**Background**

Machine shops and assembly plants want help with loading machines, packing and driving screws at benches where people also work. There is no room for fences. They need a six-axis collaborative robot arm that one team can move from stand to stand. An existing cabinet supplies and controls it.

**Goals**

- Carry 12 kg at a working radius of 1,200 mm.
- Turn at 150°/s or more at the base and shoulder, and at 200°/s or more at the other joints.
- Turn 300° each way at the base and at the last joint, and fold the elbow 140° each way.
- Return to a taught point within ±0.05 mm.
- Weigh no more than 45 kg, so that two people can lift it.
- Allow any joint to be replaced without rewiring the arm.
- Cost no more than 8,000 US dollars to build, at 1,000 arms a year.

**Constraints**

- Supply: 48 V DC, 25 A at most, 350 W in typical work. The cabinet's cable ends in an M23 plug.
- Stand: four M8 threads on a 170 mm circle, and two 8 mm pins on the same circle, midway between bolts.
- Tool face: ISO 9409-1-50-4-M6. Beside it, an 8-pin M8 socket gives 24 V at 1 A, with digital signals and RS485.
- No cable may run outside the arm, where it could catch a person or a fixture.
- IP54, at 0 to 50 °C, with dust and splashed coolant.
- Safety to ISO 10218-1, with monitoring to category 3, PL d. The arm must notice contact with a person, hold its load when power fails, and let a trapped person be freed without drive power.

# The design

**What the shoulder must hold**

The worst case is the arm stretched out level. The load alone asks 12 × 9.81 × 1.2 = 141 Nm of the shoulder. I estimate 133 Nm more for the arm's own weight, so about 274 Nm, to be confirmed on the first arm. The elbow sees 12 × 9.81 × 0.643 = 76 Nm from the load and about 126 Nm in all. The first wrist joint sees about 23 Nm.

Repeatability decides the gearing. A planetary gearhead with 3 arcminutes of backlash lets the tool wander 1200 × 0.00087 = 1 mm, twenty times the allowance. I take strain wave gears, which have practically none, as bought units with a sealed crossed roller bearing that carries the next link.

The shoulder gets size 32, rated 280 Nm for average load and 430 Nm peak. That is only 2% over the holding torque, but its Ø142 body already leaves just 4 mm of wall at the end of a Ø150 housing. With the cup held, the motor turns 121 times for one turn of the output. Thus 180°/s needs 30 × 121 = 3,630 rpm, and 280 Nm needs 2.3 Nm before losses. The motor gives 3.3 Nm. The elbow takes size 25 (140 Nm rated, 204 Nm peak) and the wrist size 17 (42 and 70 Nm), both with 101 motor turns to one and 223°/s.

**Three joints instead of six**

Six tailored joints would mean six sets of castings, moulds and boards, which the cost aim doesn't allow. A single size fails on mass: gear, motor and brake weigh 5.6 kg in the large joint and 1.2 kg in the small one, so large joints at the wrist add 13 kg to an arm of 39.5 kg. I settle on three sizes: large for base and shoulder, medium for the elbow, small for the wrist. Each is a T-shaped housing with the drive along its barrel and a side port for the neighbour.

The reach is 557 mm from shoulder to elbow, 518 mm to the wrist and 125 mm across it: 1,200 mm. With both links in one plane, radii of 58 and 44 mm would overlap up to 102 / (2 sin 20°) = 149 mm from the elbow at 140° of fold, and a fork to clear that is long and heavy. I set the links side by side, 129 mm apart. At their widest, 75 and 44 mm in radius, they still pass with 10 mm between them. The wrist then steps back to within 4 mm of the upper arm's plane, so with the tool pointing down the load hardly twists the upper arm.

**Wires through the middle**

Drives in the cabinet would send eighteen phase leads, twelve encoder cables and six brake pairs through the turning base joint, as even the base motor sits in the housing that turns. I put a ring-shaped drive board in every joint instead. Ten wires then run from board to board: three for each pole of the 48 V, a CAN pair, and a brake line and gate line of two wires together. The large supply plug has three 13 A pins a pole, so 39 A against the cabinet's 25 A.

The wires pass through a steel tube inside the hollow motor shaft, in a PTFE sleeve. Rubber grips hold them at both ends, and between the grips they lie slack enough to twist one turn each way.

The tube turns with the output, so it also carries the output encoder's ring back to the cap, where both encoders can be reached. That encoder has 20 bits: 2π × 1200 / 2²⁰ = 0.007 mm at full reach. With 17 bits the step would be 0.058 mm, already more than the allowance.

Behind the motor sits a spring-applied brake. On the shoulder its 5 Nm become 605 Nm at the output, over twice the load. A lighter brake would do for holding, but this one also has to stop a moving arm. The two encoders report to two processors on the board, and either can shut off the drive and drop the brake. Motor current and the wind-up between the encoders show contact, without a force sensor. The brake line is separate from the drive supply, so a brake can be released in small steps to free a person while the motor has no power.

**Closing a joint that is full**

A gear fills each output, so no screwdriver reaches a flange from inside. An outside flange would put a ring of M5 heads beyond the Ø150 body, as a hard edge beside people. I use a spigot in a bore, clamped by radial low-head screws under a rubber band.

Friction carries the load. Under 430 Nm of bending a seam tips about its edge, so the worst of the 20 M5 screws in a large one sees 4 × 430 / (3 × 20 × 0.066) = 434 N. With 430 Nm of twist at the same time it is 543 N. I estimate 680 N of grip a screw, to be tested. One dowel in an open slot clocks each seam.

The forearm's root is the exception. It has the wrist's diameter but the elbow's moment: 4 × 204 / (3 × 12 × 0.038) = 596 N a screw, against about 290 N of grip for an M4. Its spigot is therefore 22 mm deep, and bonded as well as screwed. The bending puts about 204,000 / (π × 38² × 20) = 2.2 MPa on the bond. The adhesive has still to be chosen, and tested at 50 °C and in coolant. At the elbow's Ø103 seams, 204 Nm of bending and of twist would put 330 N on the worst of 20 M4 screws. I fit 24, which brings it down to 275 N. That is only 5% under the estimated grip, so the grip test must confirm it.

**Castings, bar and bought units**

A large housing milled from solid starts as a block of nearly 14 kg, mostly for swarf. At 1,000 to 3,000 of each housing a year, gravity die casting in A356 suits the cost aim. The hollows are wider than their mouths, so they need sand cores, which rules out high-pressure die casting with its drawn steel cores. Foot, housings, elbow and both links are made this way, heat treated to T6, and machined at seats, seams and holes.

Stress is low. The housing's neck, Ø150 with a 7 mm wall, sees 430,000 / 107,000 = 4 MPa clear of its screw holes, the upper link's Ø112 waist with its 4.5 mm wall sees 11 MPa, and the forearm link's Ø74 waist 204,000 / 16,100 = 13 MPa. Even tripled at the edge of a hole, that is below the 60 MPa or so that cast A356-T6 bears in fatigue. Walls this thick are there for stiffness and pouring.

Precise round pieces, such as motor cans, shields, encoder mounts, output flanges and the tool end, are turned from 6061-T6. The motor shafts are 42CrMo4. Caps are moulded in ABS, and their screws hide under a stuck-on panel. Gears, frameless motors, brakes, encoders, bearings and connectors are bought.

The drive board lies on the aluminium encoder mount with a heat pad under its bridges, so its heat goes through mount and can into the housing.

**Building and repairing**

Each joint is built and run in on the bench with its own section of harness. J1 goes onto the foot, J2 and J3 onto the upper link, J4 onto the forearm, and J5 onto J6 with the tool end. The modules then close seam by seam, each free plug latching under the next cap. Caps and bands come last. To change any of J2 to J6, one opens its seams and two plugs. J1's leads end in crimp contacts inside the M23 connector, which would have to be released. J1 is therefore changed together with its foot: one opens its seam and plug toward J2, pulls the cabinet's cable and undoes the four M8 bolts.

**Check against the brief**

- 12 kg at 1,200 mm: not shown yet. I estimate 274 of 280 Nm, with the load's centre inside that radius. The parts must be weighed and the sum redone; above 280 Nm, the arm must get lighter or the shoulder's gear larger. A long gripper costs payload: 11 kg at 1,300 mm, 10 kg at 1,400 mm. The roller bearings' moment ratings must be confirmed with the supplier.
- Speed: met at the joints, 180 and 223°/s against 150 and 200, but not beside people. Even 2 m/s is too fast for contact, as 12 kg then carries 24 J. The controller therefore keeps tool, wrist and elbow under 0.25 m/s, where the load carries 0.4 J, so with the arm stretched out the base and shoulder are held to 0.25 / 1.2 = 0.21 rad/s, or 12°/s. Limiting the tool alone would not do: while its face rests, pointing down, the wrist could swing round it at 0.166 × 3.9 = 0.65 m/s. The controller permits full speed only while a safety scanner on the stand reports that nobody is near. The scanner isn't part of the arm: each stand needs one, to which the buyer must agree, and without it the arm stays slow. Tests to ISO/TS 15066 must confirm the limit. One shoulder at peak torque and full speed takes 430 × π = 1,350 W, more than the cabinet's 1,200 W, so the controller shares out power.
- Travel: met, 360° at base and last joint against 300°, 160° at the elbow against 140°. The wrist's wires take their full turn in some 120 mm of tube, so their life must be tested. There are no hard stops; the controller protects the wires. It also keeps the last joint's cap, 92 mm behind its neighbour's axis, off the forearm.
- Repeatability: to be tested.
- Mass: met, 39.5 of 45 kg.
- Joint replacement: met. J1's spare comes with foot and base connector, so no contacts have to be refitted, at the price of a 1.3 kg casting. The bonded elbow and forearm are replaced as one.
- Cost: not costed. Parts and labour must be summed against the 8,000 dollars before release. Three joint sizes, castings and bought drive units serve it.
- Supply: 48 V is met and the M23 connector fitted; whether the cabinet's plug has pins for the brake and gate lines must be asked of the buyer. 350 W and the 25 A limit are to be tested.
- Stand and tool face: met, four Ø9 and two Ø8 holes on 170 mm, and a Ø63 pilot with four M6 on 50 mm. The M8 socket is fitted; its 1 A and its signals are to be tested.
- No outside cable: met.
- IP54 and 0 to 50 °C: to be tested. The foot cover's screws stand inside its O-ring, so their heads are a possible leak. They are bedded in sealant, as only 0.5 mm is left between them and the stand.
- Safety: missed so far. The brakes hold a resting load by their ratings: 605 Nm against 274 at the shoulder, 283 against 126 at the elbow, 61 against 23 at the wrist. In a power cut at speed, the shoulder's brake can load the gear beyond its 430 Nm peak, which needs a test. The shorted motor brakes as well, so up to (5 + 6) × 121 = 1,331 Nm can act. A gear that ratchets can drop the load, and at 1,331 / (20 × 0.066) = 1,008 N a screw the seams slip too. In every joint, both together must be kept below the gear's momentary rating and the seams' grip. How hard each may brake, and how far the arm then runs on, has to be worked out. Contact sensing, freeing a person and the proof of ISO 10218-1 and PL d are to be tested; the firmware is still to be written. Nobody can be freed once the mains fail, so a battery must then keep the cabinet's controls and the pendant alive, and feed the brake line only while the pendant's hold-to-run button is held. It has to be sized, and the buyer must agree to its place in the cabinet.

One casting risk remains. The large housing's inner ledge and port ring may freeze after the metal that feeds them, so the first castings get cut open there. If they are porous, the die needs chills or feeders.

To the buyer: the model that follows contains neither the gentler stop in a power cut nor the battery. No arm should be released before both are settled with the gear's rating, and the speed beside people and the seams' grip are tested.

design.py (build123d, millimetres) builds the pieces and their assembly, and ends with product, the parts list, where each made piece names the folder of its shop programs. Its other words: bodies: what moves as one, the first standing still; joins: how the copies of a body hold; joints: a tree, each at 0 in the pose drawn; couples: gears, screws, belts and cables; cables: drawn only; order: each copy with the way it comes from, and how far; show: about six seconds of the product at work; stands: false if it is held, hung or bolted down; mounted: what a wall, door or bench holds; carries: the load of its use; yearly: how many are made in a year; spec: the ratings, loads, sizes and flows of such a product; drives: what moves each axis; tools: tool points with their payload. Part 1 of 3:

FILE: design.py
import math
from functools import cache
from types import SimpleNamespace

from build123d import *


# Axes
SHOULDER_HEIGHT = 176.5
UPPER_ARM = 557
FOREARM = 518
WRIST_OFFSET = 191
WRIST_LENGTH = 125
TOOL_LENGTH = 108.5

UPPER_ANGLE, FORE_ANGLE, WRIST_ANGLE, TOOL_TILT, TOOL_TURN = 38, 145, 0, 41, 15

# Common to the three joint sizes
SEAM_GAP = 0.5  # between a housing's end and the port that its output turns
BELLY_AT = -10  # the barrel is widest here
BLEND_WRAP = 82  # degrees round the barrel that the port's blend reaches
BLEND_SINK = 0.1
LEAD, SPIGOT_LEAD = 0.5, 0.4  # lead-in chamfers
SLIP, SPIGOT_SLIP, CLOSE, SNUG = 0.05, 0.04, 0.02, 0.01  # play, off the diameter: hubs, turned spigots, pilots of gear and motor, ground seats
PRESS, BEARING_FIT, TUBE_PRESS = 0.02, 0.01, 0.05  # interference
BAND_STRETCH = 0.01  # a band is that much smaller than its groove
BOND = 0.06  # play of a bonded seat
CIRCLE = 12  # screws in each circle of a gear
# A seam: it is pressed shut on its shoulder, and low-head screws on flat seats clamp the port's wall onto the dry spigot (M5 at 5.5 Nm, M4 at 3 Nm).
# They stand free in their holes: friction carries torque and bending. One dowel in an open slot clocks it one way only, and an O-ring seals its floor
HEAD_PLAY, DOWEL_SEAT, SLOT_PLAY = 0.4, 4.5, 0.04
PORT_FLOOR, RIM_LIP, LIP_SUNK = 4.5, 0.8, 0.4  # the lip keeps the band in its groove
SEAM_CORD, SEAM_REBATE = 1.5, (2, 1.15)  # squeezed by 23%
FACE_CORD, FACE_GROOVE = 1, (1.5, 0.75)  # O-rings of the gears and the tool flange, squeezed by 25%
SQUARENESS = 2.6  # of a cap's top: 2 would be a circle
CAP_WALL, PANEL_THICK, PANEL_GAP = 2.4, 0.5, 0.5
GASKET_THICK, GASKET_GAP = 3, 2  # foam, squeezed by a third
TAB_ANGLES = (30, *range(45, 330, 30), 330)  # the cap's ribs, which pass a knock on to the housing's mouth
TAB_THICK, TAB_DEPTH, TAB_PLAY = 1.4, 3.5, 0.4
PILLAR_ANGLES = (45, 135, 225, 315)  # posts of board and cap
BRAKE_ANGLES = (90, 210, 330)
READER_ANGLES, READER_WIDTH, READER_SCREWS = (90, 180), 20, 7
DOWEL_D, DOWEL_ANGLE, GEAR_DOWEL, OUTPUT_DOWEL = 3, 15, 16, 8
DOWEL_CLEAR = 3.2  # a gear's dowels only clock it: pilots centre it, and its screws carry the torque
CAM_ANGLES, CAM_PILOT, SHAFT_HEAD, SHAFT_ROOT, PILOT, FLAT_DEEP = (45, 135, 225, 315), 3, 14, 1, 1.5, 0.8
BRAKE_LEADS_ANGLE, BRAKE_SOCKET_ANGLE, WINDOW = 150, 160, 6
BEARING_WIDTH, TUBE_BEARING_WIDTH, SEAL_WIDTH, BEARING_SHOULDER = 7, 4, 4, 1.5
SPRING_FREE, SPRING_ROOM, SPRING_LAND = 1.8, 1.2, 3.5  # the wave springs: free and fitted height, and the can's lip behind them
STATOR_TOP, CAN_FLOOR, CAN_TOP, SKIRT_FOOT, LEADS_AT = 15, 16.5, 26, 20.5, 15.5  # heights over the port's axis
WEB_FOOT, WEB_TOP, MOUNT_HEIGHT, SKIRT_WALL, POST_LAND = 5.1, 10, 16.5, 2, 4  # the encoder mount; heights over the brake
BEARING_LIP = (1.2, 0.8)  # under the bearing of the cable tube: width and thickness
PAD_THICK, PAD_GAP = 1, 0.8  # the heat pad, squeezed by 20%
RING_THICK, TRACK_WIDTH, TUBE_STEP, SET_SCREW = 4, 5, 0.5, (2.5, 4)
STUD, BOARD_THICK = 6, 1.6
FLANGE_FLOOR, BARB, BARB_HIGH = 3, 0.4, 1.5  # the wire grips snap into flange and board

# Latched two-row plugs: pitch, rows, height when mated, amps a pin. Supply plugs have five rows and motor plugs four, so that neither fits the other's socket
MAIN_PLUG, WRIST_PLUG, TOOL_PLUG, LARGE_MOTOR_PLUG, MEDIUM_MOTOR_PLUG, SMALL_MOTOR_PLUG = (SimpleNamespace(pitch=p, rows=n, high=h, amps=a) for p, n, h, a in (
    (4.2, 5, 19.5, 13), (2.5, 5, 14, 8), (2.5, 3, 14, 8), (5.7, 4, 25, 23), (4.2, 4, 19.5, 13), (2.5, 4, 14, 8)))
PLUG_PIN, PLUG_PEG, PEG_AT = 1.8, 3, (3.2, 13.7)  # the board's holes for the large motor plug

# ISO 4762 and ISO 273: pitch, head, key, clearance hole, counterbore
METRIC = {d: SimpleNamespace(pitch=p, head=h, key=k, clear=c, sunk=s) for d, p, h, k, c, s in (
    (2.5, 0.45, 4.5, 2, 2.9, 5), (3, 0.5, 5.5, 2.5, 3.4, 6), (4, 0.7, 7, 3, 4.5, 7.5), (5, 0.8, 8.5, 4, 5.5, 9.5), (6, 1, 10, 5, 6.6, 11))}
LOW_HEAD = {4: SimpleNamespace(high=2.8, key=2.5), 5: SimpleNamespace(high=3.5, key=3)}  # DIN 7984


class Size(SimpleNamespace):
    """A joint size. Its frame: z along the axis from output to cap, x out of the side port, the origin where they cross."""

    __hash__ = object.__hash__

    def __init__(self, **sizes):
        super().__init__(**sizes)
        self.end = SEAM_GAP - self.out
        self.slope = math.tan(math.radians(self.slant))
        self.seam_top = self.seam + self.slope * self.r
        self.rim_r = self.r - self.band
        self.lip_r = self.r - LIP_SUNK
        self.rim = RIM_LIP + self.band_width
        self.rim_screw_at = RIM_LIP + self.band_width / 2
        self.rim_bore = METRIC[self.rim_screw[0]].head + HEAD_PLAY
        self.rim_seat = LOW_HEAD[self.rim_screw[0]].high + self.head_sunk
        self.seam_ring = self.spigot - 2 * SEAM_REBATE[0]
        self.flange_face = -self.out - self.depth
        self.gear_face = 3 - self.out
        self.tube_foot = self.gear_face - 7
        self.tube_seat = self.tube[0] - TUBE_STEP
        self.flange_hole = self.tube[1] - 1
        self.ring_face = self.gear_face + self.spline_width
        self.hat_face = self.ring_face + self.ring_width
        self.shield_face = self.hat_face + self.hat_thick
        self.can_face = self.shield_face + self.plate
        self.shoulder = self.can_face + self.plate
        self.cam_face = self.gear_face + 3
        self.shaft_face = self.cam_face + self.cam_width - CAM_PILOT
        self.seal_track = self.front[0] + 2 * BEARING_SHOULDER
        self.front_bearing_at = self.shield_face + 2
        self.rotor_face = self.front_bearing_at + BEARING_WIDTH
        self.stator_face = self.rotor_face + 2
        self.core_top = STATOR_TOP - self.end_turn
        self.leads_floor = self.stator_d / 2 - 3.5
        self.brake_top = CAN_TOP + self.brake_height
        self.motor_ring_at = self.brake_top + 0.5
        self.shaft_end = self.motor_ring_at + RING_THICK
        self.motor_track_r = (self.track_d - TRACK_WIDTH) / 2
        self.web_foot = self.brake_top + WEB_FOOT
        self.tube_bearing_at = self.web_foot + BEARING_LIP[1]
        self.web_top = self.brake_top + WEB_TOP
        self.output_ring_at = self.web_top + 0.3
        self.output_track_r = (self.output_track_d - TRACK_WIDTH) / 2
        self.tube_top = self.web_top + RING_THICK
        self.channel = round(self.pillar_r / math.sqrt(2) - POST_LAND)
        self.board_at = self.brake_top + MOUNT_HEIGHT
        self.board_top = self.board_at + BOARD_THICK
        self.boss_foot = self.board_top + self.long_standoff
        self.cap_seat = self.boss_foot + 2.5


LARGE = Size(
    name="Large", r=75, belly=78, taper=8, out=87, port=108, seam=61, slant=22, top=111, crown=6, top_half=64.5, panel_half=48.5,
    band_width=9.5, band=1.7,  # the band covers the heads of the rim screws
    wall=6, blend_wall=9, spigot=132, link_slip=0.1, depth=14, rim_screw=(5, 12), rim_screws=20, head_sunk=0.2, seam_dowel=(4, 10), ledge=10, opening=120, tab_width=4,
    gear=32, ratio=120, gear_d=142, spline_d=110, flex_d=82, spline_width=20, ring_width=21, hat_thick=3, cam_width=14, outer_circle=132, inner_circle=100,
    gear_screw=(5, 40), output_screw=(5, 40), cam_screw=(4, 16), cam_circle=46, brake_screw=(4, 35), plate=4, spline_ring=87, brim_ring=118,
    stator_d=104, stator_bore=63, end_turn=7, can_d=112, leads_slot=14, front=(45, 58, "6809"), rear=(35, 47, "6807"), seal_d=54,
    spring_thick=0.5, spring_waves=5, preload=190, plug_way=0,
    shaft_head=56, rotor_seat=38, brake_seat=33, ring_seat=31, shaft_bore=27, tube=(25, 21), tube_seal=32, tube_bearing=(30, 37, "6706"), output_seal=130,
    brake_d=96, brake_height=22, brake_r=42, track_d=58, output_track_d=44, pillar_r=48, long_standoff=35, heat_pad=(48, 20), board_r=58, board_flat=52, board_hole=22,
    plugs=dict(port=(MAIN_PLUG, (36, 15)), tube=(MAIN_PLUG, (-27, 0)), motor=(LARGE_MOTOR_PLUG, (31, -13))), riser=58, wire=3.4, motor_wire=3.8,
    rated=280, peak=430, motor="1250 W, 3.3 Nm at 23 A rated, 6 Nm peak", brake_nm=5, brake_watts=15,
    grams=dict(flexspline=330, spline=640, outer=980, inner=700, cam=400, stator=900, winding=520, rotor=380, brake=690, disc=25, hub=45))
MEDIUM = Size(
    name="Medium", r=58, belly=60.5, taper=4.5, out=70, port=78, seam=50, slant=23, top=94, crown=5, top_half=51, panel_half=39,
    band_width=7.6, band=1.3,  # the band covers the heads of the rim screws
    wall=5, blend_wall=None, spigot=103, link_slip=0.1, depth=11, rim_screw=(4, 8), rim_screws=24, head_sunk=0.4, seam_dowel=(4, 8), ledge=9, opening=92, tab_width=3.4,
    gear=25, ratio=100, gear_d=110, spline_d=85, flex_d=63, spline_width=16, ring_width=18, hat_thick=3, cam_width=11, outer_circle=102, inner_circle=77,
    gear_screw=(4, 35), output_screw=(4, 30), cam_screw=(3, 12), cam_circle=36, brake_screw=(3, 30), plate=3, spline_ring=67, brim_ring=91,
    stator_d=80, stator_bore=49, end_turn=5, can_d=87, leads_slot=10, front=(35, 47, "6807"), rear=(30, 42, "6806"), seal_d=44,
    spring_thick=0.6, spring_waves=4, preload=195, plug_way=26,  # the supply plug, 22.2 x 9.6 and 11.4 over its latch, passes the mount in this notch
    shaft_head=44, rotor_seat=33, brake_seat=28, ring_seat=25, shaft_bore=21.5, tube=(20, 16), tube_seal=26, tube_bearing=(25, 32, "6705"), output_seal=100,
    brake_d=74, brake_height=17, brake_r=32, track_d=50, output_track_d=39, pillar_r=38, long_standoff=25, heat_pad=(36, 16), board_r=46, board_flat=36.5, board_hole=17,
    plugs=dict(port=(MAIN_PLUG, (28.5, 10)), tube=(WRIST_PLUG, (-22, 0)), motor=(MEDIUM_MOTOR_PLUG, (22, -11.5))), riser=45.3, wire=2, motor_wire=2.8,
    rated=140, peak=204, motor="750 W, 1.9 Nm at 14 A rated, 3 Nm peak", brake_nm=2.8, brake_watts=11,
    grams=dict(flexspline=170, spline=290, outer=460, inner=330, cam=180, stator=400, winding=240, rotor=170, brake=340, disc=10, hub=25))
SMALL = Size(
    name="Small", r=44, belly=45.5, taper=1.3, out=57, port=68, seam=40, slant=25, top=92, crown=3.5, top_half=40, panel_half=31,
    band_width=7.6, band=1,  # the band covers the heads of the rim screws
    wall=4, blend_wall=None, spigot=76, link_slip=0.08, depth=10, rim_screw=(4, 8), rim_screws=12, head_sunk=0.2, seam_dowel=(4, 8), ledge=8, opening=68, tab_width=2.8,
    gear=17, ratio=100, gear_d=80, spline_d=60, flex_d=44, spline_width=12, ring_width=16, hat_thick=2.5, cam_width=8, outer_circle=74, inner_circle=54,
    gear_screw=(3, 30), output_screw=(3, 25), cam_screw=(2.5, 8), cam_circle=26, brake_screw=(3, 30), plate=2.5, spline_ring=46, brim_ring=65,
    stator_d=60, stator_bore=37, end_turn=5, can_d=66, leads_slot=10, front=(25, 37, "6805"), rear=(20, 32, "6804"), seal_d=34,
    spring_thick=0.6, spring_waves=3, preload=165, plug_way=0,
    shaft_head=33, rotor_seat=23, brake_seat=18, ring_seat=16, shaft_bore=13.5, tube=(12, 9), tube_seal=18, tube_bearing=(15, 21, "6702"), output_seal=70,
    brake_d=58, brake_height=17, brake_r=24.5, track_d=38, output_track_d=30, pillar_r=28.5, long_standoff=22, heat_pad=(26, 13), board_r=36, board_flat=31, board_hole=12,
    plugs=dict(port=(WRIST_PLUG, (22.5, 6.5)), tube=(WRIST_PLUG, (-17.5, 0)), motor=(SMALL_MOTOR_PLUG, (20.5, -7.5))), riser=34.5, wire=2, motor_wire=1.8,
    rated=42, peak=70, motor="200 W, 0.55 Nm at 4 A rated, 1 Nm peak", brake_nm=0.6, brake_watts=7,
    grams=dict(flexspline=70, spline=105, outer=230, inner=150, cam=60, stator=180, winding=105, rotor=85, brake=180, disc=4, hub=11))
# The forearm's root has the wrist's diameter and the elbow's moment: its spigot is long, and bonded as well as screwed
FORE_ROOT = Size(**{**vars(SMALL), "depth": 22})

# Foot
FOOT_R, FOOT_FLANGE, FOOT_BAND, FOOT_WALL = 97.5, 15, 10, 6
FOOT_RIM = RIM_LIP + FOOT_BAND
FOOT_HEIGHT = SHOULDER_HEIGHT - LARGE.out
FOOT_FLARE = [(FOOT_R, FOOT_FLANGE), (85.3, 35), (78, 55), (LARGE.r, FOOT_HEIGHT - FOOT_RIM)]
RECESS_FOOT, RECESS_R = 74.5, 11  # the V round each bolt: its bottom from the axis, and its radius there
BOLT_CIRCLE, BOLT_HOLE, PIN_HOLE, PIN_DEPTH = 170, 9, 8, 9  # four M8 bolts and two pins
INLET_AT, INLET_FACE, INLET_BORE, INLET_SEAT = 50, 75, 20, 40
INLET_FLANGE, INLET_CIRCLE, INLET_SCREW, INLET_THREAD, INLET_RING = (28, 3), 32, (3, 10), 8, 22  # M23 connector with the 28 square flange: four M3 on Ø32
PAD_FACE, PAD_WIDTH, PAD_UNDER, EARTH_AT, EARTH_THREAD = 63, 44, 26, (17, 66), 8.5
FOOT_MOUTH, COVER_SEAT, COVER_DEEP, COVER_THICK, COVER_PLAY, COVER_CIRCLE, COVER_SCREW = 145, 158, 6.5, 3, 0.6, 142, (3, 8)
COVER_RING, COVER_CORD, COVER_GROOVE, COVER_THREAD = 150, 2, (3, 1.5), 7.5

# Links: radius at even steps from end to end
ELBOW_PORT = 70
UPPER_LINK = UPPER_ARM - LARGE.port - MEDIUM.port
UPPER_RADII = (LARGE.r, 64, 56.5, MEDIUM.r)
FORE_LINK = FOREARM - ELBOW_PORT - SMALL.port
FORE_RADII = (SMALL.r, 37, SMALL.r)
LINK_WALL, SPIGOT_WALL, SPIGOT_SHORT = 4.5, 8, 0.1  # a link bears on its shoulder
UPPER_PLANE = LARGE.port + LARGE.out
FORE_PLANE = WRIST_OFFSET - SMALL.out - SMALL.port
ELBOW_OUT = UPPER_PLANE - FORE_PLANE - MEDIUM.out

# Tool end; the face is ISO 9409-1-50-4-M6
PILOT_D, PILOT_HIGH, RECESS_D, RECESS_DEEP, TOOL_CIRCLE, TOOL_THREAD, TOOL_DOWEL = 63, 6.5, 31.5, 8, 50, 6, 6
TOOL_PLATE, PLATE_CIRCLE, PLATE_SCREW = 8, 76, (4, 12)
PLATE_ANGLES = [a for a in range(0, 360, 30) if a % 180]
TOOL_BODY = TOOL_LENGTH - SMALL.out - PILOT_HIGH - TOOL_PLATE
TOOL_ROOM, PLATE_SPIGOT, PLATE_RING = 64, 2, 67
SOCKET_AT, SOCKET_FLAT, FLAT_WIDTH, SOCKET_THREAD = 28, 42.5, 14, 8
TOOL_BOARD_R, TOOL_PILLAR_R, TOOL_PILLAR_ANGLES, TOOL_SPACER = 29, 21, (60, 180, 300), 3
TOOL_BOARD_AT = TOOL_BODY - PLATE_SPIGOT - TOOL_SPACER
TOOL_LEAD_AT = 22  # mouth of the board's socket for the tool lead

UP = (Align.CENTER, Align.CENTER, Align.MIN)
DOWN = (Align.CENTER, Align.CENTER, Align.MAX)


# ---------------------------------------------------------------- shared geometry

def polar(r, angle, z=0):
    return Vector(r * math.cos(math.radians(angle)), r * math.sin(math.radians(angle)), z)


def spots(r, angles, z=0):
    return [Pos(polar(r, a, z)) for a in angles]


def circle_angles(count=CIRCLE, start=0):
    return [start + k * 360 / count for k in range(count)]


def chamfered(corners):
    """An outline of (radius, height) corners; a third number breaks that corner."""
    points = []
    for before, corner, after in zip([corners[-1], *corners], corners, [*corners[1:], corners[0]]):
        here = Vector(corner[:2])
        ends = [here + (Vector(other[:2]) - here).normalized() * corner[2] for other in (before, after)] if len(corner) > 2 else [here]
        points += [(p.X, p.Y) for p in ends]
    return points


def turned(corners):
    """The solid of revolution about Z of such an outline."""
    with BuildPart(mode=Mode.PRIVATE) as part:
        with BuildSketch(Plane.XZ):
            with BuildLine():
                Polyline(chamfered(corners), close=True)
            make_face()
        revolve(axis=Axis.Z)
    return part.part


def ring(inner_d, outer_d, z0, z1):
    return turned([(inner_d / 2, z0), (outer_d / 2, z0), (outer_d / 2, z1), (inner_d / 2, z1)])


def loop(points):
    return Wire([Edge.make_spline(points, periodic=True, parameters=list(range(len(points) + 1)))])


def rounded_square(half, angle):
    """Radius of a rounded square at that angle."""
    p = polar(1, angle)
    return half / (abs(p.X) ** SQUARENESS + abs(p.Y) ** SQUARENESS) ** (1 / SQUARENESS)


def square_loop(half, z):
    return loop([polar(rounded_square(half, a), a, z) for a in circle_angles(40)])


def barrel_r(j, z):
    if z < BELLY_AT:
        return j.belly - (j.belly - j.r) * ((BELLY_AT - z) / (BELLY_AT - j.end)) ** 3
    return j.belly - j.taper * ((z - BELLY_AT) / (j.seam_top - BELLY_AT)) ** 2


def seam_r(j, angle):
    """Radius of the barrel where the cap's slanted seam crosses it."""
    r = j.r
    for _ in range(4):
        r = barrel_r(j, j.seam + j.slope * polar(r, angle).X)
    return r


def seam_plane(j, lift=0):
    """The slanted face of the housing, or a plane that far off it."""
    return Plane((0, 0, j.seam), (1, 0, j.slope), (-j.slope, 0, 1)).offset(lift)


def barrel(j, z0, z1, wall=0):
    with BuildPart(mode=Mode.PRIVATE) as part:
        with BuildSketch(Plane.XZ):
            with BuildLine():
                side = Spline([(barrel_r(j, z) - wall, z) for z in (z0 + (z1 - z0) * k / 12 for k in range(13))])
                Polyline(side @ 1, (0, z1), (0, z0), side @ 0)
            make_face()
        revolve(axis=Axis.Z)
    return part.part.rotate(Axis.Z, 180)


def neck(j, wall=0):
    """The port's neck, or what lies that far inside it: it leaves the rim as a cylinder and flares out until it lies on the barrel."""
    above, below, curves = j.seam_top - 4, -j.end - 2, []
    for a in circle_angles(40, 90):
        round_port = polar(1, a)
        z = round_port.Y * (above + below + (above - below) * round_port.Y) / 2
        lands = polar(barrel_r(j, z) - BLEND_SINK - wall, BLEND_WRAP * round_port.X, z)
        normal = polar(1, BLEND_WRAP * round_port.X, barrel_r(j, z - 0.5) - barrel_r(j, z + 0.5))
        leaves = Vector(j.port - j.rim, (j.r - wall) * round_port.X, (j.r - wall) * round_port.Y)
        corner = leaves - Vector((leaves - lands).dot(normal) / normal.X, 0, 0)
        curves.append([leaves * (1 - t) ** 2 + corner * 2 * t * (1 - t) + lands * t ** 2 for t in (k / 8 for k in range(9))])
    rows = [loop(list(row)) for row in zip(*curves)]
    root = loop([Vector(0, c[-1].Y / 2, c[-1].Z) for c in curves])
    return Solid(Shell([Face(rows[0]), *Shell.make_loft(rows).faces(), *Shell.make_loft([rows[-1], root], ruled=True).faces(), Face(root)])).fix()


def port_plane(j):
    """A housing's port: origin on its face, z outward."""
    return Plane((j.port, 0, 0), (0, 0, 1), (1, 0, 0))


def radial_spots(r, angles, back):
    """In a port's frame, that far behind its face, each with its z outward."""
    return [Plane(polar(r, a, -back), (0, 0, 1), polar(1, a)).location for a in angles]


def rim_spots(j, r):
    return radial_spots(r, circle_angles(j.rim_screws, 180 / j.rim_screws), j.rim_screw_at)


def dowel_spot(j, r):
    return radial_spots(r, [0], j.rim_screw_at)[0]


def dowel_hole(j):
    """In a spigot, reamed."""
    return dowel_spot(j, j.spigot / 2) * Solid.make_cylinder((j.seam_dowel[0] - PRESS) / 2, DOWEL_SEAT + 1, Plane.XY.offset(-DOWEL_SEAT))


def slot_end(j):
    """Centre of the round end of a port's slot, behind its face; the dowel stops short of it."""
    return j.rim_screw_at + 0.5


def spigot_corners(j, face, tip, slip=SPIGOT_SLIP):
    """A spigot's end and the rebate for its O-ring; face: the height of the port's face."""
    r, floor = (j.spigot - slip) / 2, face - j.depth + SEAM_REBATE[1]
    return [(j.seam_ring / 2, tip), (j.seam_ring / 2, floor), (r, floor, SPIGOT_LEAD)]


def port_rim(j, length=None):
    back = -(length or j.rim)
    return turned([(0, 0), (j.lip_r, 0), (j.lip_r, -RIM_LIP), (j.rim_r, -RIM_LIP), (j.rim_r, back), (0, back)])


def port_bore(j):
    r = j.spigot / 2
    return turned([(0, -j.depth), (r, -j.depth), (r, -LEAD), (r + LEAD, 0), (r + LEAD, 1), (0, 1)])


def port_holes(j):
    """The counterbored holes, and the slot for the dowel."""
    bore, mouth, wall = METRIC[j.rim_screw[0]].clear / 2, j.rim_bore / 2, j.rim_r - j.spigot / 2 + 0.5
    hole = turned([(0, -wall), (bore, -wall), (bore, -j.rim_seat), (mouth, -j.rim_seat), (mouth, j.band), (0, j.band)])
    with BuildPart(mode=Mode.PRIVATE) as slot:
        with BuildSketch(Plane((j.r, 0, 0), (0, 0, 1), (1, 0, 0))):
            SlotCenterToCenter(2 * slot_end(j), j.seam_dowel[0] + SLOT_PLAY)
        extrude(amount=-(j.band + wall))
    return [*(spot * hole for spot in rim_spots(j, j.rim_r)), slot.part]


def ring_groove(bore, cord, groove, z):
    """For an O-ring in a face at that height, whichever way the face looks."""
    return ring(bore + cord - groove[0], bore + cord + groove[0], z - groove[1], z + groove[1])


def drill_depth(d, thread):
    return thread + 2 * METRIC[d].pitch


def tapped(d, thread):
    """A blind tapped hole, down from the origin, with the drill's run-out and point."""
    r, deep = (d - METRIC[d].pitch) / 2, drill_depth(d, thread)
    return turned([(0, 0.5), (d / 2, 0.5), (d / 2, -thread), (r, -thread), (r, -deep), (0, -deep - 0.6 * r)])


def sunk(d, seat, length):
    """A counterbored screw hole, down from the origin."""
    m = METRIC[d]
    return turned([(0, 0), (m.sunk / 2, 0), (m.sunk / 2, -seat), (m.clear / 2, -seat), (m.clear / 2, -length), (0, -length)])


def rim_thread(j):
    return j.spigot / 2 - j.rim_r + j.rim_seat + j.rim_screw[1] + 1.5 * METRIC[j.rim_screw[0]].pitch


def upside_down(places):
    return [place * Rot(180, 0, 0) for place in places]


# ---------------------------------------------------------------- castings

@cache
def housing_skin(j, past=0):
    """Barrel and neck, cut off on the slant, or that far past it."""
    with BuildPart(mode=Mode.PRIVATE) as part:
        add(barrel(j, j.end, j.seam_top + 8))
        add(neck(j))
        split(bisect_by=seam_plane(j, past), keep=Keep.BOTTOM)
    return part.part


@cache
def housing_room(j, less=0):
    """What the core leaves above the ledge and in the neck; the wall round the gear runs on across the port."""
    floor = j.shoulder + j.ledge
    with BuildPart(mode=Mode.PRIVATE) as part:
        with BuildSketch(Plane.YZ):
            Circle(j.r - j.wall - 1)
        extrude(amount=j.port - j.depth - j.wall)
        with Locations((0, 0, floor)):
            Cylinder(j.gear_d / 2 + j.wall, j.out, align=DOWN, mode=Mode.SUBTRACT)
        add(barrel(j, floor, j.seam_top + 12, j.wall + less))
        if j.blend_wall:  # on the cap's side the core follows the port's blend
            add(neck(j, j.blend_wall).split(Plane.XY).split(port_plane(j).offset(-j.depth - j.wall), Keep.BOTTOM))
    return part.part


@cache
def make_housing(j):
    with BuildPart() as part:
        add(housing_skin(j))
        add(port_plane(j) * port_rim(j))
        add(housing_room(j), mode=Mode.SUBTRACT)
        # Seat of the gear, and the opening that the motor passes
        seat, opening = j.gear_d / 2, j.opening / 2
        add(turned([(0, j.end), (seat + LEAD, j.end), (seat, j.end + LEAD), (seat, j.shoulder), (opening, j.shoulder), (opening, 0), (0, 0)]), mode=Mode.SUBTRACT)
        with Locations(spots(j.outer_circle / 2, circle_angles(), j.shoulder)):
            Cylinder(j.gear_screw[0] / 2, j.ledge + 0.1, align=UP, mode=Mode.SUBTRACT)
        with Locations(spots(j.outer_circle / 2, [DOWEL_ANGLE], j.shoulder)):
            Cylinder((DOWEL_D - PRESS) / 2, j.ledge + 0.1, align=UP, mode=Mode.SUBTRACT)
        # Port: the way through, the spigot's bore, the rim screws and the dowel's slot
        with BuildSketch(port_plane(j)):
            Circle(j.spigot / 2 - PORT_FLOOR)
        extrude(amount=-(j.depth + j.wall + 1), mode=Mode.SUBTRACT)
        add([port_plane(j) * cut for cut in (port_bore(j), *port_holes(j))], mode=Mode.SUBTRACT)
    return part.part


ELBOW_IN = Plane((0, 0, -ELBOW_OUT), (1, 0, 0), (0, 0, -1))
ELBOW_ON = Plane((ELBOW_PORT, 0, 0), (0, 0, 1), (1, 0, 0))
ELBOW_PORTS = (ELBOW_IN, MEDIUM), (ELBOW_ON, FORE_ROOT)


@cache
def elbow_bend(wall=0):
    """The bend from J3's output to the forearm: sections that fan out from the inner corner."""
    x, z, sections = ELBOW_PORT - SMALL.rim, MEDIUM.rim - ELBOW_OUT, []
    for a in range(0, 91, 15):
        way = polar(1, a)
        full = rounded_square(1, a) ** 0.6
        inner = Vector(x - (x - MEDIUM.r) * way.X, 0, z + (-SMALL.r - z) * way.Y)
        outer = Vector(x - (x + MEDIUM.r) * way.X * full, 0, z + (SMALL.r - z) * way.Y * full)
        along, half = (outer - inner).normalized(), SMALL.r + (MEDIUM.r - SMALL.r) * way.X * (1 - 0.4 * way.Y ** 8)
        sections.append(loop([(inner + outer) / 2 + along * ((outer - inner).length / 2 - wall) * p.X + Vector(0, (half - wall) * p.Y, 0)
                              for p in (polar(1, b) for b in circle_angles(32, 180))]))
    return Solid.make_loft(sections)


@cache
def make_elbow():
    with BuildPart() as part:
        add(elbow_bend())
        add([plane * port_rim(j) for plane, j in ELBOW_PORTS])
        add(elbow_room(), mode=Mode.SUBTRACT)
        for plane, j in ELBOW_PORTS:
            with BuildSketch(plane):
                Circle(j.spigot / 2 - PORT_FLOOR)
            extrude(amount=-(j.depth + j.wall + 1), mode=Mode.SUBTRACT)
            add([plane * cut for cut in (port_bore(j), *port_holes(j))], mode=Mode.SUBTRACT)
    return part.part


@cache
def elbow_room():
    with BuildPart(mode=Mode.PRIVATE) as part:
        add(elbow_bend(MEDIUM.wall))
        for plane, j in ELBOW_PORTS:
            split(bisect_by=plane.offset(-j.depth - j.wall), keep=Keep.BOTTOM)
    return part.part


def link_side(length, radii, wall=0):
    """A link's waist, from its far end back: an arc through three radii, and a tangent arc on to a fourth."""
    rows = [(r - wall, length * k / (len(radii) - 1), 0) for k, r in enumerate(radii)][::-1]
    waist = Edge.make_three_point_arc(*rows[:3])
    return Wire([waist, *(Edge.make_tangent_arc(rows[2], waist % 1, row) for row in rows[3:])])


def link_skin(length, radii):
    with BuildPart(mode=Mode.PRIVATE) as part:
        with BuildSketch(Plane.XZ):
            with BuildLine():
                side = link_side(length, radii)
                add(side)
                Polyline(side @ 1, (0, 0), (0, length), side @ 0)
            make_face()
        revolve(axis=Axis.Z)
    return part.part


def link_room(length, radii, first, second, past=0):
    """The cored inside of a link: an even wall that thickens toward each spigot."""
    a, b = first.spigot / 2 - SPIGOT_WALL, second.spigot / 2 - SPIGOT_WALL
    z0, z1 = SPIGOT_SHORT - first.depth - past, length + second.depth - SPIGOT_SHORT + past
    with BuildPart(mode=Mode.PRIVATE) as part:
        with BuildSketch(Plane.XZ):
            with BuildLine():
                wall = link_side(length, radii, LINK_WALL).trim(0.08, 0.92)
                add(wall)
                Polyline(wall @ 1, (a, 4), (a, z0), (0, z0), (0, z1), (b, z1), (b, length - 4), wall @ 0)
            make_face()
        revolve(axis=Axis.Z)
    return part.part


def link_ends(length):
    """The ports that take a link, in the link's frame."""
    return Plane.XY, Plane((0, 0, length), (1, 0, 0), (0, 0, -1))


@cache
def make_link(length, radii, first, second):
    with BuildPart() as part:
        add(link_skin(length, radii))
        for plane, j in zip(link_ends(length), (first, second)):
            tip = SPIGOT_SHORT - j.depth
            add(plane * turned([(0, 0), (0, tip), *spigot_corners(j, 0, tip, j.link_slip), ((j.spigot - j.link_slip) / 2, 0)]))
        add(link_room(length, radii, first, second), mode=Mode.SUBTRACT)
        for plane, j in zip(link_ends(length), (first, second)):
            with Locations([plane * spot for spot in rim_spots(j, j.spigot / 2)]):
                Cylinder(j.rim_screw[0] / 2, SPIGOT_WALL + 0.5, align=DOWN, mode=Mode.SUBTRACT)
            add(plane * dowel_hole(j), mode=Mode.SUBTRACT)
    return part.part


def make_upper_link():
    return make_link(UPPER_LINK, UPPER_RADII, LARGE, MEDIUM)


def make_forearm_link():
    return make_link(FORE_LINK, FORE_RADII, FORE_ROOT, SMALL)


FOOT_PORT = Plane.XY.offset(FOOT_HEIGHT)
INLET = Plane((0, INLET_FACE, INLET_AT), (1, 0, 0), (0, 1, 0))
BOLT_ANGLES, PIN_ANGLES, INLET_ANGLES = circle_angles(4, 45), (0, 180), circle_angles(4, 45)


def foot_arcs():
    """The flare as two arcs, each through three points."""
    side = Edge.make_spline([(r, z, 0) for r, z in FOOT_FLARE])
    points = [((side @ (k / 4)).X, (side @ (k / 4)).Y) for k in range(5)]
    return points[:3], points[2:]


def recess_face(more=0):
    """The square-sided V round a bolt on +x, or that much larger."""
    r = RECESS_R + more
    centre = RECESS_FOOT + RECESS_R
    with BuildSketch(mode=Mode.PRIVATE) as sketch:
        with Locations((centre + (30 - RECESS_R) * math.sqrt(2), 0)):
            RectangleRounded(60 + 2 * more, 60 + 2 * more, r, rotation=45)
    return sketch.sketch


@cache
def foot_room(past=0):
    """The cored hollow, less the cover's ledge and the bosses behind the recesses, the pins and the connector."""
    top, mouth, seat = FOOT_HEIGHT - LARGE.depth - LARGE.wall, FOOT_MOUTH / 2, COVER_SEAT / 2 - 2
    with BuildPart(mode=Mode.PRIVATE) as part:
        with BuildSketch(Plane.XZ):
            with BuildLine():
                side = Spline([(FOOT_R - 12, 16), *[(r - FOOT_WALL, z) for r, z in FOOT_FLARE[1:3]], (LARGE.r - FOOT_WALL, top)])
                Polyline(side @ 1, (0, top), (0, -past), (seat, -past), (seat, COVER_DEEP - 2), (mouth, COVER_DEEP - 2), (mouth, COVER_DEEP + FOOT_WALL), side @ 0)
            make_face()
        revolve(axis=Axis.Z)
        with BuildSketch(Plane.XY.offset(-past)):
            with PolarLocations(0, 4, BOLT_ANGLES[0]):
                add(recess_face(FOOT_WALL + 2))
            with Locations(spots(BOLT_CIRCLE / 2 + 4, PIN_ANGLES)):
                Circle(14)
        extrude(amount=top + past, mode=Mode.SUBTRACT)
        with Locations((0, PAD_FACE, PAD_UNDER)):
            Box(PAD_WIDTH, FOOT_R, top, align=(Align.CENTER, Align.MIN, Align.MIN), mode=Mode.SUBTRACT)
    return part.part


@cache
def make_foot():
    with BuildPart() as part:
        with BuildSketch(Plane.XZ):
            with BuildLine():
                Polyline(FOOT_FLARE[-1], (0, FOOT_FLARE[-1][1]), (0, 0), (FOOT_R - LEAD, 0), (FOOT_R, LEAD), FOOT_FLARE[0])
                for arc in foot_arcs():
                    ThreePointArc(arc)
            make_face()
        revolve(axis=Axis.Z)
        add(FOOT_PORT * port_rim(LARGE, FOOT_RIM))
        add(foot_room(), mode=Mode.SUBTRACT)
        with BuildSketch(FOOT_PORT):
            Circle(LARGE.spigot / 2 - PORT_FLOOR)
        extrude(amount=-(LARGE.depth + LARGE.wall + 1), mode=Mode.SUBTRACT)
        add([FOOT_PORT * cut for cut in (port_bore(LARGE), *port_holes(LARGE))], mode=Mode.SUBTRACT)
        # Bolts and locating pins
        with BuildSketch(Plane.XY.offset(FOOT_FLANGE)):
            with PolarLocations(0, 4, BOLT_ANGLES[0]):
                add(recess_face())
        extrude(amount=FOOT_HEIGHT, mode=Mode.SUBTRACT)
        with Locations(spots(BOLT_CIRCLE / 2, BOLT_ANGLES)):
            Cylinder(BOLT_HOLE / 2, FOOT_FLANGE, align=UP, mode=Mode.SUBTRACT)
        with Locations(spots(BOLT_CIRCLE / 2, PIN_ANGLES)):
            Cylinder(PIN_HOLE / 2, PIN_DEPTH, align=UP, mode=Mode.SUBTRACT)
        # Seat of the cover, its O-ring and its screws
        Cylinder(COVER_SEAT / 2, COVER_DEEP, align=UP, mode=Mode.SUBTRACT)
        add(ring_groove(COVER_RING, COVER_CORD, COVER_GROOVE, COVER_DEEP), mode=Mode.SUBTRACT)
        with Locations(upside_down(spots(COVER_CIRCLE / 2, BOLT_ANGLES, COVER_DEEP))):
            add(tapped(COVER_SCREW[0], COVER_THREAD), mode=Mode.SUBTRACT)
        # Connector and earth screw
        with Locations(INLET):
            Cylinder(INLET_SEAT / 2, 25, align=UP, mode=Mode.SUBTRACT)
            Cylinder(INLET_BORE / 2, INLET_FACE - PAD_FACE + 1, align=DOWN, mode=Mode.SUBTRACT)
            with Locations(spots(INLET_CIRCLE / 2, INLET_ANGLES)):
                add(tapped(INLET_SCREW[0], INLET_THREAD), mode=Mode.SUBTRACT)
        with Locations(upside_down([Pos(*EARTH_AT, PAD_UNDER)])):
            add(tapped(4, EARTH_THREAD), mode=Mode.SUBTRACT)
    return part.part


def make_foot_cover():
    """It shuts the foot from below"""
    with BuildPart() as part:
        with BuildSketch():
            Circle((COVER_SEAT - COVER_PLAY) / 2)
            with Locations(spots(COVER_CIRCLE / 2, BOLT_ANGLES)):
                Circle(METRIC[COVER_SCREW[0]].clear / 2, mode=Mode.SUBTRACT)
        extrude(amount=COVER_THICK)
    return part.part


# ---------------------------------------------------------------- caps, gaskets and bands

def cap_r(j, angle, t):
    """Radius of a cap's side, from its seam (t = 0) to its rounded square (t = 1)."""
    r = seam_r(j, angle)
    return r + (rounded_square(j.top_half, angle) - r) * (0.6 * t + 0.4 * t * t)


def cap_z(j, x, t):
    return (1 - t) * (seam_plane(j, GASKET_GAP).origin.Z + j.slope * (x - seam_plane(j, GASKET_GAP).origin.X)) + t * (j.top - j.crown)


@cache
def cap_body(j, wall=0):
    """The solid cap; with wall, the room inside it."""
    sides = []
    for t in (-0.04 if wall else 0, 0.25, 0.5, 0.75, 1):
        plan = [polar(cap_r(j, a, t) - wall, a) for a in circle_angles(40)]
        sides.append(loop([Vector(p.X, p.Y, cap_z(j, p.X, t) - wall * max(t, 0)) for p in plan]))
    edge, inner, rise = j.top_half - wall, j.panel_half + 1.5, j.crown - (PANEL_THICK if wall else 0)
    crown = [square_loop(edge + (inner - edge) * f, j.top - j.crown - wall + rise * (1 - (1 - f) ** 2)) for f in (1 / 3, 2 / 3, 1)]
    faces = [Face(sides[0]), *Shell.make_loft(sides).faces(), *Shell.make_loft([sides[-1], *crown]).faces(), Face(crown[-1])]
    return Solid(Shell(faces)).fix()


def cap_tab(j, angle, web):
    """A tab that reaches into the housing's mouth, or the web that ties it to the cap's wall."""
    r = seam_r(j, angle)
    outer = r - j.wall - TAB_PLAY
    foot = cap_z(j, polar(outer, angle).X, 0) - TAB_DEPTH - GASKET_GAP
    step = max(cap_z(j, polar(at, angle).X, 0) for at in (r, outer - j.tab_width)) + 0.5

    def slab(z, r1):
        half, r0 = TAB_THICK / 2 + (z - foot) * math.tan(math.radians(0.6)), outer - j.tab_width - (z - foot) * math.tan(math.radians(0.6))
        return Wire.make_polygon([(r0, -half, z), (r1, -half, z), (r1, half, z), (r0, half, z)])

    ends = [slab(step, r + 5), slab(j.top, r + 5)] if web else [slab(foot, outer - 0.6), slab(step, outer)]
    return Solid.make_loft(ends, ruled=True).rotate(Axis.Z, angle)


@cache
def cap_room(j):
    """The inside of a cap, less its screw bosses and webs."""
    with BuildPart(mode=Mode.PRIVATE) as part:
        add(cap_body(j, CAP_WALL))
        with Locations(spots(j.pillar_r, PILLAR_ANGLES, j.boss_foot)):
            Cone(4.8, 5.1, j.top - j.boss_foot, align=UP, mode=Mode.SUBTRACT)
        add([cap_tab(j, a, web=True) for a in TAB_ANGLES], mode=Mode.SUBTRACT)
    return part.part


@cache
def cap_outside(j):
    """The solid cap with the panel's recess and the screw holes under it."""
    with BuildPart(mode=Mode.PRIVATE) as part:
        add(cap_body(j))
        add(Solid.make_loft([square_loop(j.panel_half, j.top - PANEL_THICK), square_loop(j.panel_half + 0.1, j.top + 1)], ruled=True), mode=Mode.SUBTRACT)
        with Locations(spots(j.pillar_r, PILLAR_ANGLES)):
            add(turned([(0, j.boss_foot), (1.7, j.boss_foot), (1.75, j.cap_seat), (3.1, j.cap_seat), (3.25, j.top), (0, j.top)]), mode=Mode.SUBTRACT)
    return part.part


@cache
def make_cap(j):
    with BuildPart() as part:
        add(cap_outside(j))
        add(cap_room(j), mode=Mode.SUBTRACT)
        add([cap_tab(j, a, web=False) for a in TAB_ANGLES])
    return part.part


def panel_points(j, count=40):
    return [polar(rounded_square(j.panel_half - PANEL_GAP, a), a) for a in circle_angles(count)]


def make_cap_panel(j):
    """Self-adhesive; it covers the cap's screws."""
    with BuildPart() as part:
        with BuildSketch():
            add(Face(loop(panel_points(j))))
        extrude(amount=PANEL_THICK)
    return part.part


def gasket_points(j, inset, count=40):
    """The housing's mouth, that far inside its edge, laid flat."""
    plan = [polar(seam_r(j, a) - inset, a) for a in circle_angles(count)]
    return [Vector(p.X * math.hypot(1, j.slope), p.Y) for p in plan]


def gasket_insets(j):
    return 0.4, j.wall


def make_cap_gasket(j):
    """Closed-cell foam, self-adhesive on the housing's side."""
    with BuildPart() as part:
        with BuildSketch():
            outer, inner = (loop(gasket_points(j, inset)) for inset in gasket_insets(j))
            add(Face(outer, [inner]))
        extrude(amount=GASKET_THICK)
    return part.part


def band_bore(j):
    return round(2 * j.rim_r * (1 - BAND_STRETCH), 1)


def make_band(j, width):
    with BuildPart() as part:
        add(ring(band_bore(j), 2 * j.r, -width, 0))
    return part.part



def flange_outline(j):
    spigot, seat, bore, dish = (j.spigot - SPIGOT_SLIP) / 2, j.tube_seat / 2, j.flange_hole / 2, j.inner_circle / 2 - 8
    pilot, floor, track = (j.spline_d + CLOSE) / 2, j.tube_foot - FLANGE_FLOOR, j.output_seal / 2
    return [(bore, floor, LEAD), (dish, floor), (dish, j.flange_face, LEAD), *spigot_corners(j, -j.out, j.flange_face), (spigot, j.end, 0.3), (track, j.end),
            (track, j.gear_face + PILOT, LEAD), (pilot, j.gear_face + PILOT, LEAD), (pilot, j.gear_face), (seat, j.gear_face, LEAD), (seat, j.tube_foot), (bore, j.tube_foot)]


def output_seat(j):
    return j.output_screw[0] + 0.5


def make_output_flange(j):
    with BuildPart() as part:
        add(turned(flange_outline(j)))
        with Locations(upside_down(spots(j.inner_circle / 2, circle_angles(), j.flange_face))):
            add(sunk(j.output_screw[0], output_seat(j), j.gear_face - j.flange_face), mode=Mode.SUBTRACT)
        with Locations([Pos(0, 0, -j.out) * spot for spot in rim_spots(j, j.spigot / 2)]):
            add(tapped(j.rim_screw[0], rim_thread(j)), mode=Mode.SUBTRACT)
        add(Pos(0, 0, -j.out) * dowel_hole(j), mode=Mode.SUBTRACT)
        add(ring_groove(j.spline_ring, FACE_CORD, FACE_GROOVE, j.gear_face), mode=Mode.SUBTRACT)
        with Locations(spots(j.inner_circle / 2, [DOWEL_ANGLE], j.gear_face)):
            Cylinder((DOWEL_D - PRESS) / 2, OUTPUT_DOWEL / 2 + 0.5, align=DOWN, mode=Mode.SUBTRACT)
    return part.part


def tube_outline(j):
    """Its foot is pressed into the output flange; its top slides into the hub of the output ring."""
    outer, inner, foot, top = j.tube[0] / 2, j.tube[1] / 2, (j.tube_seat + TUBE_PRESS) / 2, (j.tube_seat - CLOSE) / 2
    return [(inner, j.tube_foot, 0.3), (foot, j.tube_foot, 0.3), (foot, j.gear_face + 1), (outer, j.gear_face + 2), (outer, j.shaft_end - 2), (top, j.shaft_end - 1),
            (top, j.tube_top, 0.3), (inner, j.tube_top, 0.3)]


def make_cable_tube(j):
    with BuildPart() as part:
        add(turned(tube_outline(j)))
    return part.part


SLEEVE_WALL, SLEEVE_PLAY = 0.5, 0.2


def sleeve_ends(j):
    return j.tube_foot + BARB_HIGH, j.board_at - BARB_HIGH - SLEEVE_PLAY

def make_cable_sleeve(j):
    """PTFE; the wires twist in it. It lies loose in the tube, between the two grips."""
    with BuildPart() as part:
        add(ring(j.tube[1] - SLEEVE_PLAY - 2 * SLEEVE_WALL, j.tube[1] - SLEEVE_PLAY, *sleeve_ends(j)))
    return part.part


def shaft_outline(j, stock=0):
    """stock: left for grinding on the head, the seal's track and the bearing seats."""
    head, seal, front, rear = (d / 2 + stock for d in (j.shaft_head - SNUG, j.seal_track, j.front[0] + BEARING_FIT, j.rear[0] + BEARING_FIT))
    rotor, brake, track = (j.rotor_seat - BOND) / 2, (j.brake_seat - SLIP) / 2, (j.ring_seat - CLOSE) / 2
    neck_at, seal_floor = j.shaft_face + SHAFT_HEAD, j.shaft_face + SEAL_WIDTH
    return [(j.tube_seal / 2, j.shaft_face, LEAD), (head, j.shaft_face, 0.3), (head, neck_at, LEAD), (seal, neck_at, SHAFT_ROOT), (seal, j.front_bearing_at, 0.4),
            (front, j.front_bearing_at), (front, j.rotor_face, LEAD), (rotor, j.rotor_face), (rotor, CAN_FLOOR, 0.3), (rear, CAN_FLOOR), (rear, CAN_TOP - 1, 0.3),
            (brake, CAN_TOP - 1), (brake, j.motor_ring_at, 0.3), (track, j.motor_ring_at), (track, j.shaft_end, 0.3), (j.shaft_bore / 2, j.shaft_end, 0.3),
            (j.shaft_bore / 2, seal_floor), (j.tube_seal / 2, seal_floor)]


def cam_seat(j):
    """Where the heads of the wave generator's screws bear."""
    return j.cam_face + j.cam_screw[0] + 0.2


def cam_thread(j):
    return cam_seat(j) + j.cam_screw[1] - j.shaft_face + 1.5 * METRIC[j.cam_screw[0]].pitch


def make_motor_shaft(j):
    with BuildPart() as part:
        add(turned(shaft_outline(j)))
        with Locations(upside_down(spots(j.cam_circle / 2, CAM_ANGLES, j.shaft_face))):
            add(tapped(j.cam_screw[0], cam_thread(j)), mode=Mode.SUBTRACT)
        # Flat for the brake's hub
        with Locations((j.brake_seat / 2 - FLAT_DEEP, 0, CAN_TOP + 1)):
            Box(5, j.brake_seat, j.brake_height, align=(Align.MIN, Align.CENTER, Align.MIN), mode=Mode.SUBTRACT)
    return part.part


def shield_outline(j):
    """The front bearing locates the rotor: its outer ring slides in and is bonded."""
    rim, pilot, boss, nose = (j.gear_d - CLOSE) / 2, (j.stator_d + BOND - CLOSE) / 2, j.front[1] / 2 + 3, j.seal_d / 2 + 2.5
    seat, bore, seal_floor = (j.front[1] + CLOSE) / 2, j.seal_track / 2 + 1, j.front_bearing_at - SEAL_WIDTH - 0.5
    return [(bore, seal_floor - 1.5), (nose, seal_floor - 1.5, LEAD), (nose, j.shield_face), (rim, j.shield_face, 0.3), (rim, j.can_face, 0.3),
            (pilot, j.can_face), (pilot, j.can_face + 2, LEAD), (boss, j.can_face + 2), (boss, j.rotor_face, LEAD), (seat, j.rotor_face, LEAD),
            (seat, j.front_bearing_at), (j.seal_d / 2, j.front_bearing_at, 0.3), (j.seal_d / 2, seal_floor), (bore, seal_floor)]


def gear_holes(j, z0, z1):
    """Clearance for the gear's screws and its dowel."""
    screws = [spot * Solid.make_cylinder(METRIC[j.gear_screw[0]].clear / 2, z1 - z0) for spot in spots(j.outer_circle / 2, circle_angles(), z0)]
    return [*screws, spots(j.outer_circle / 2, [DOWEL_ANGLE], z0)[0] * Solid.make_cylinder(DOWEL_CLEAR / 2, z1 - z0)]


def make_front_shield(j):
    with BuildPart() as part:
        add(turned(shield_outline(j)))
        add(gear_holes(j, j.shield_face, j.can_face), mode=Mode.SUBTRACT)
        add(ring_groove(j.brim_ring, FACE_CORD, FACE_GROOVE, j.shield_face), mode=Mode.SUBTRACT)
    return part.part


def can_outline(j):
    """The rear bearing floats in it, against a wave spring."""
    rim, seat, lip, pilot = (j.gear_d - SLIP) / 2, (j.stator_d + BOND) / 2, j.rear[1] / 2 - SPRING_LAND, (j.brake_d + 2 * SLIP) / 2
    bearing, spring_top, step = (j.rear[1] + CLOSE) / 2, CAN_FLOOR + BEARING_WIDTH + SPRING_ROOM, (j.can_d - CLOSE) / 2 - SKIRT_WALL
    return [(seat, j.can_face, LEAD), (rim, j.can_face, 0.3), (rim, j.shoulder, LEAD), (j.can_d / 2, j.shoulder), (j.can_d / 2, SKIRT_FOOT - 0.5), (step, SKIRT_FOOT - 0.5),
            (step, CAN_TOP + PILOT, LEAD), (pilot, CAN_TOP + PILOT, LEAD), (pilot, CAN_TOP), (lip, CAN_TOP), (lip, spring_top), (bearing, spring_top),
            (bearing, CAN_FLOOR, LEAD), (seat - 1.5, CAN_FLOOR), (seat - 1.5, j.core_top), (seat, j.core_top)]


def leads_slot(j):
    """The motor's leads rise in it, sunk below the outside of can and mount, so that they pass the housing's ledge untouched."""
    with BuildPart(mode=Mode.PRIVATE) as part:
        with BuildSketch(Plane.YZ.offset(j.leads_floor)):
            with Locations((0, (LEADS_AT + j.board_at) / 2)):
                SlotCenterToCenter(j.board_at - LEADS_AT, j.leads_slot, rotation=90)
        extrude(amount=j.can_d / 2)
    return part.part


def make_motor_can(j):
    with BuildPart() as part:
        add(turned(can_outline(j)))
        add(gear_holes(j, j.can_face, j.shoulder), mode=Mode.SUBTRACT)
        with Locations(spots(j.brake_r, BRAKE_ANGLES, CAN_FLOOR)):
            Cylinder(j.brake_screw[0] / 2, CAN_TOP - CAN_FLOOR, align=UP, mode=Mode.SUBTRACT)
        add(leads_slot(j), mode=Mode.SUBTRACT)
    return part.part


def mount_outline(j):
    """A bell on the brake; its skirt, set on the can with heat paste, centres it and drains the board's heat. The bearing of the cable tube is bonded into
    its web, and shut in between the lip below it and the output ring above."""
    rim, recess, seat = j.can_d / 2, j.brake_r - 4, (j.tube_bearing[1] + CLOSE) / 2
    skirt, lip, mouth = rim - SKIRT_WALL, j.tube_bearing[1] / 2 - BEARING_LIP[0], seat + LEAD
    return [(mouth, j.web_top), (seat, j.web_top - LEAD), (seat, j.tube_bearing_at), (lip, j.tube_bearing_at), (lip, j.web_foot), (recess, j.web_foot), (recess, j.brake_top, 0.3),
            (skirt, j.brake_top), (skirt, SKIRT_FOOT, LEAD), (rim, SKIRT_FOOT, 0.3), (rim, j.board_at, LEAD), (mouth, j.board_at)]


def reader_spots(j, z):
    """The screws of both read heads."""
    return [Rot(0, 0, a) * Pos(j.brake_r, side * READER_SCREWS, z) for a in READER_ANGLES for side in (-1, 1)]


def brake_seat(j):
    return j.brake_screw[0] + 0.3


def make_encoder_mount(j):
    with BuildPart() as part:
        add(turned(mount_outline(j)))
        # Channels for the encoders and the plugs' pins; they leave four posts, and a shelf under the bridges
        with Locations((0, 0, j.web_top)):
            Box(2 * j.can_d, 2 * j.channel, MOUNT_HEIGHT, align=UP, mode=Mode.SUBTRACT)
            Box(2 * j.channel, j.can_d, MOUNT_HEIGHT, align=(Align.CENTER, Align.MIN, Align.MIN), mode=Mode.SUBTRACT)
        with Locations((0, 0, j.board_at - PAD_GAP)):
            Box(2 * j.channel, 2 * j.can_d, MOUNT_HEIGHT, align=UP, mode=Mode.SUBTRACT)
        # The way for the motor's leads, and for the supply plug where the housing is too close for it
        with Locations((j.leads_floor, 0, 0)):
            Box(j.can_d, j.plug_way or j.leads_slot, j.board_at, align=(Align.MIN, Align.CENTER, Align.MIN), mode=Mode.SUBTRACT)
        with Locations(spots(j.brake_r, BRAKE_ANGLES, j.web_top)):
            add(sunk(j.brake_screw[0], brake_seat(j), WEB_TOP), mode=Mode.SUBTRACT)
        with Locations(spots(j.pillar_r, PILLAR_ANGLES, j.board_at)):
            add(tapped(3, STUD), mode=Mode.SUBTRACT)
        with Locations(reader_spots(j, j.web_top)):
            add(tapped(2.5, STUD), mode=Mode.SUBTRACT)
        # For the sensor of the motor's read head, and for the brake's leads
        with Locations(*spots(j.motor_track_r, READER_ANGLES[:1], j.web_top), *spots(j.brake_r, [BRAKE_LEADS_ANGLE], j.web_top)):
            Cylinder(WINDOW / 2, WEB_TOP, align=DOWN, mode=Mode.SUBTRACT)
    return part.part


def make_drive_board(j):
    with BuildPart() as part:
        with BuildSketch():
            Circle(j.board_r)
            split(bisect_by=Plane.YZ.offset(j.board_flat), keep=Keep.BOTTOM)
            Circle(j.board_hole / 2, mode=Mode.SUBTRACT)
            with Locations(spots(j.pillar_r, PILLAR_ANGLES)):
                Circle(1.6, mode=Mode.SUBTRACT)
            kind, at = j.plugs["motor"]
            if kind is LARGE_MOTOR_PLUG:
                with Locations(at):
                    with GridLocations(kind.pitch, kind.pitch, 2, kind.rows):
                        Circle(PLUG_PIN / 2, mode=Mode.SUBTRACT)
                    with Locations([(PEG_AT[0], side * PEG_AT[1]) for side in (-1, 1)]):
                        Circle(PLUG_PEG / 2, mode=Mode.SUBTRACT)
        extrude(amount=BOARD_THICK)
    return part.part


# ---------------------------------------------------------------- tool end: z from the port's face toward the tool, x toward the socket

TOOL_PORT = Plane((0, 0, 0), (1, 0, 0), (0, 0, -1))
SOCKET = Plane((SOCKET_FLAT, 0, SOCKET_AT), (0, 0, 1), (1, 0, 0))
PLATE_TOP = TOOL_BODY + TOOL_PLATE
TOOL_FACE = PLATE_TOP + PILOT_HIGH
PLATE_SEAT = PLATE_SCREW[0] + 0.5
PLATE_THREAD = PLATE_SCREW[1] - TOOL_PLATE + PLATE_SEAT + 1.5
TOOL_HOLES, TOOL_THREAD_DEEP, TOOL_DOWEL_DEEP = circle_angles(4, 45), 9, 7


def tool_body_outline():
    j = SMALL
    return [(j.spigot / 2, 0, LEAD), (j.lip_r, 0), (j.lip_r, j.rim), (j.r, j.rim), (j.r, TOOL_BODY, 0.2), (TOOL_ROOM / 2, TOOL_BODY, LEAD),
            (TOOL_ROOM / 2, j.depth), (j.spigot / 2, j.depth)]


def make_tool_body():
    with BuildPart() as part:
        add(turned(tool_body_outline()))
        add(ring(2 * SMALL.rim_r, 2 * SMALL.r, RIM_LIP, SMALL.rim), mode=Mode.SUBTRACT)
        add([TOOL_PORT * hole for hole in port_holes(SMALL)], mode=Mode.SUBTRACT)
        add(ring_groove(PLATE_RING, FACE_CORD, FACE_GROOVE, TOOL_BODY), mode=Mode.SUBTRACT)
        with Locations(spots(PLATE_CIRCLE / 2, PLATE_ANGLES, TOOL_BODY)):
            add(tapped(PLATE_SCREW[0], PLATE_THREAD), mode=Mode.SUBTRACT)
        with Locations(SOCKET):
            Box(FLAT_WIDTH, SMALL.r, 5, align=UP, mode=Mode.SUBTRACT)
            Cylinder(SOCKET_THREAD / 2, SOCKET_FLAT - TOOL_ROOM / 2 + 1, align=DOWN, mode=Mode.SUBTRACT)
    return part.part


def tool_flange_outline():
    back, spigot, pilot, recess = TOOL_BODY - PLATE_SPIGOT, (TOOL_ROOM - SPIGOT_SLIP) / 2, (PILOT_D - PRESS) / 2, RECESS_D / 2
    return [(0, back), (spigot, back, LEAD), (spigot, TOOL_BODY), (SMALL.r, TOOL_BODY, 0.2), (SMALL.r, PLATE_TOP, LEAD), (pilot, PLATE_TOP),
            (pilot, TOOL_FACE, LEAD), (recess, TOOL_FACE, LEAD), (recess, TOOL_FACE - RECESS_DEEP), (0, TOOL_FACE - RECESS_DEEP)]


def make_tool_flange():
    """ISO 9409-1-50-4-M6: Ø63 h8 pilot over 6 high, Ø31.5 H7 recess, four M6 and a Ø6 H7 hole on Ø50."""
    with BuildPart() as part:
        add(turned(tool_flange_outline()))
        with Locations(spots(PLATE_CIRCLE / 2, PLATE_ANGLES, PLATE_TOP)):
            add(sunk(PLATE_SCREW[0], PLATE_SEAT, TOOL_PLATE), mode=Mode.SUBTRACT)
        with Locations(spots(TOOL_CIRCLE / 2, TOOL_HOLES, TOOL_FACE)):
            add(tapped(TOOL_THREAD, TOOL_THREAD_DEEP), mode=Mode.SUBTRACT)
        with Locations(spots(TOOL_CIRCLE / 2, [0], TOOL_FACE)):
            Cylinder(TOOL_DOWEL / 2, TOOL_DOWEL_DEEP, align=DOWN, mode=Mode.SUBTRACT)
        with Locations(upside_down(spots(TOOL_PILLAR_R, TOOL_PILLAR_ANGLES, TOOL_BODY - PLATE_SPIGOT))):
            add(tapped(2.5, STUD + 0.5), mode=Mode.SUBTRACT)
    return part.part


def make_tool_board():
    with BuildPart() as part:
        with BuildSketch():
            Circle(TOOL_BOARD_R)
            with Locations(spots(TOOL_PILLAR_R, TOOL_PILLAR_ANGLES)):
                Circle(1.35, mode=Mode.SUBTRACT)
        extrude(amount=BOARD_THICK)
    return part.part


# ---------------------------------------------------------------- bought units, to catalogue sizes

FLEX_WALL = 0.8


def make_flexspline(j):
    cup, boss, rim = j.flex_d / 2, j.spline_d / 2 + 1, (j.gear_d - CLOSE) / 2
    back = j.shield_face - FLEX_WALL
    with BuildPart() as part:
        add(turned([(cup - FLEX_WALL, j.gear_face + 1), (cup, j.gear_face + 1), (cup, back - FLEX_WALL), (boss, back - FLEX_WALL), (boss, j.hat_face),
                    (rim, j.hat_face), (rim, j.shield_face, 0.3), (boss, j.shield_face), (boss, back), (cup - FLEX_WALL, back)]))
        add(gear_holes(j, j.hat_face, j.shield_face), mode=Mode.SUBTRACT)
    return part.part
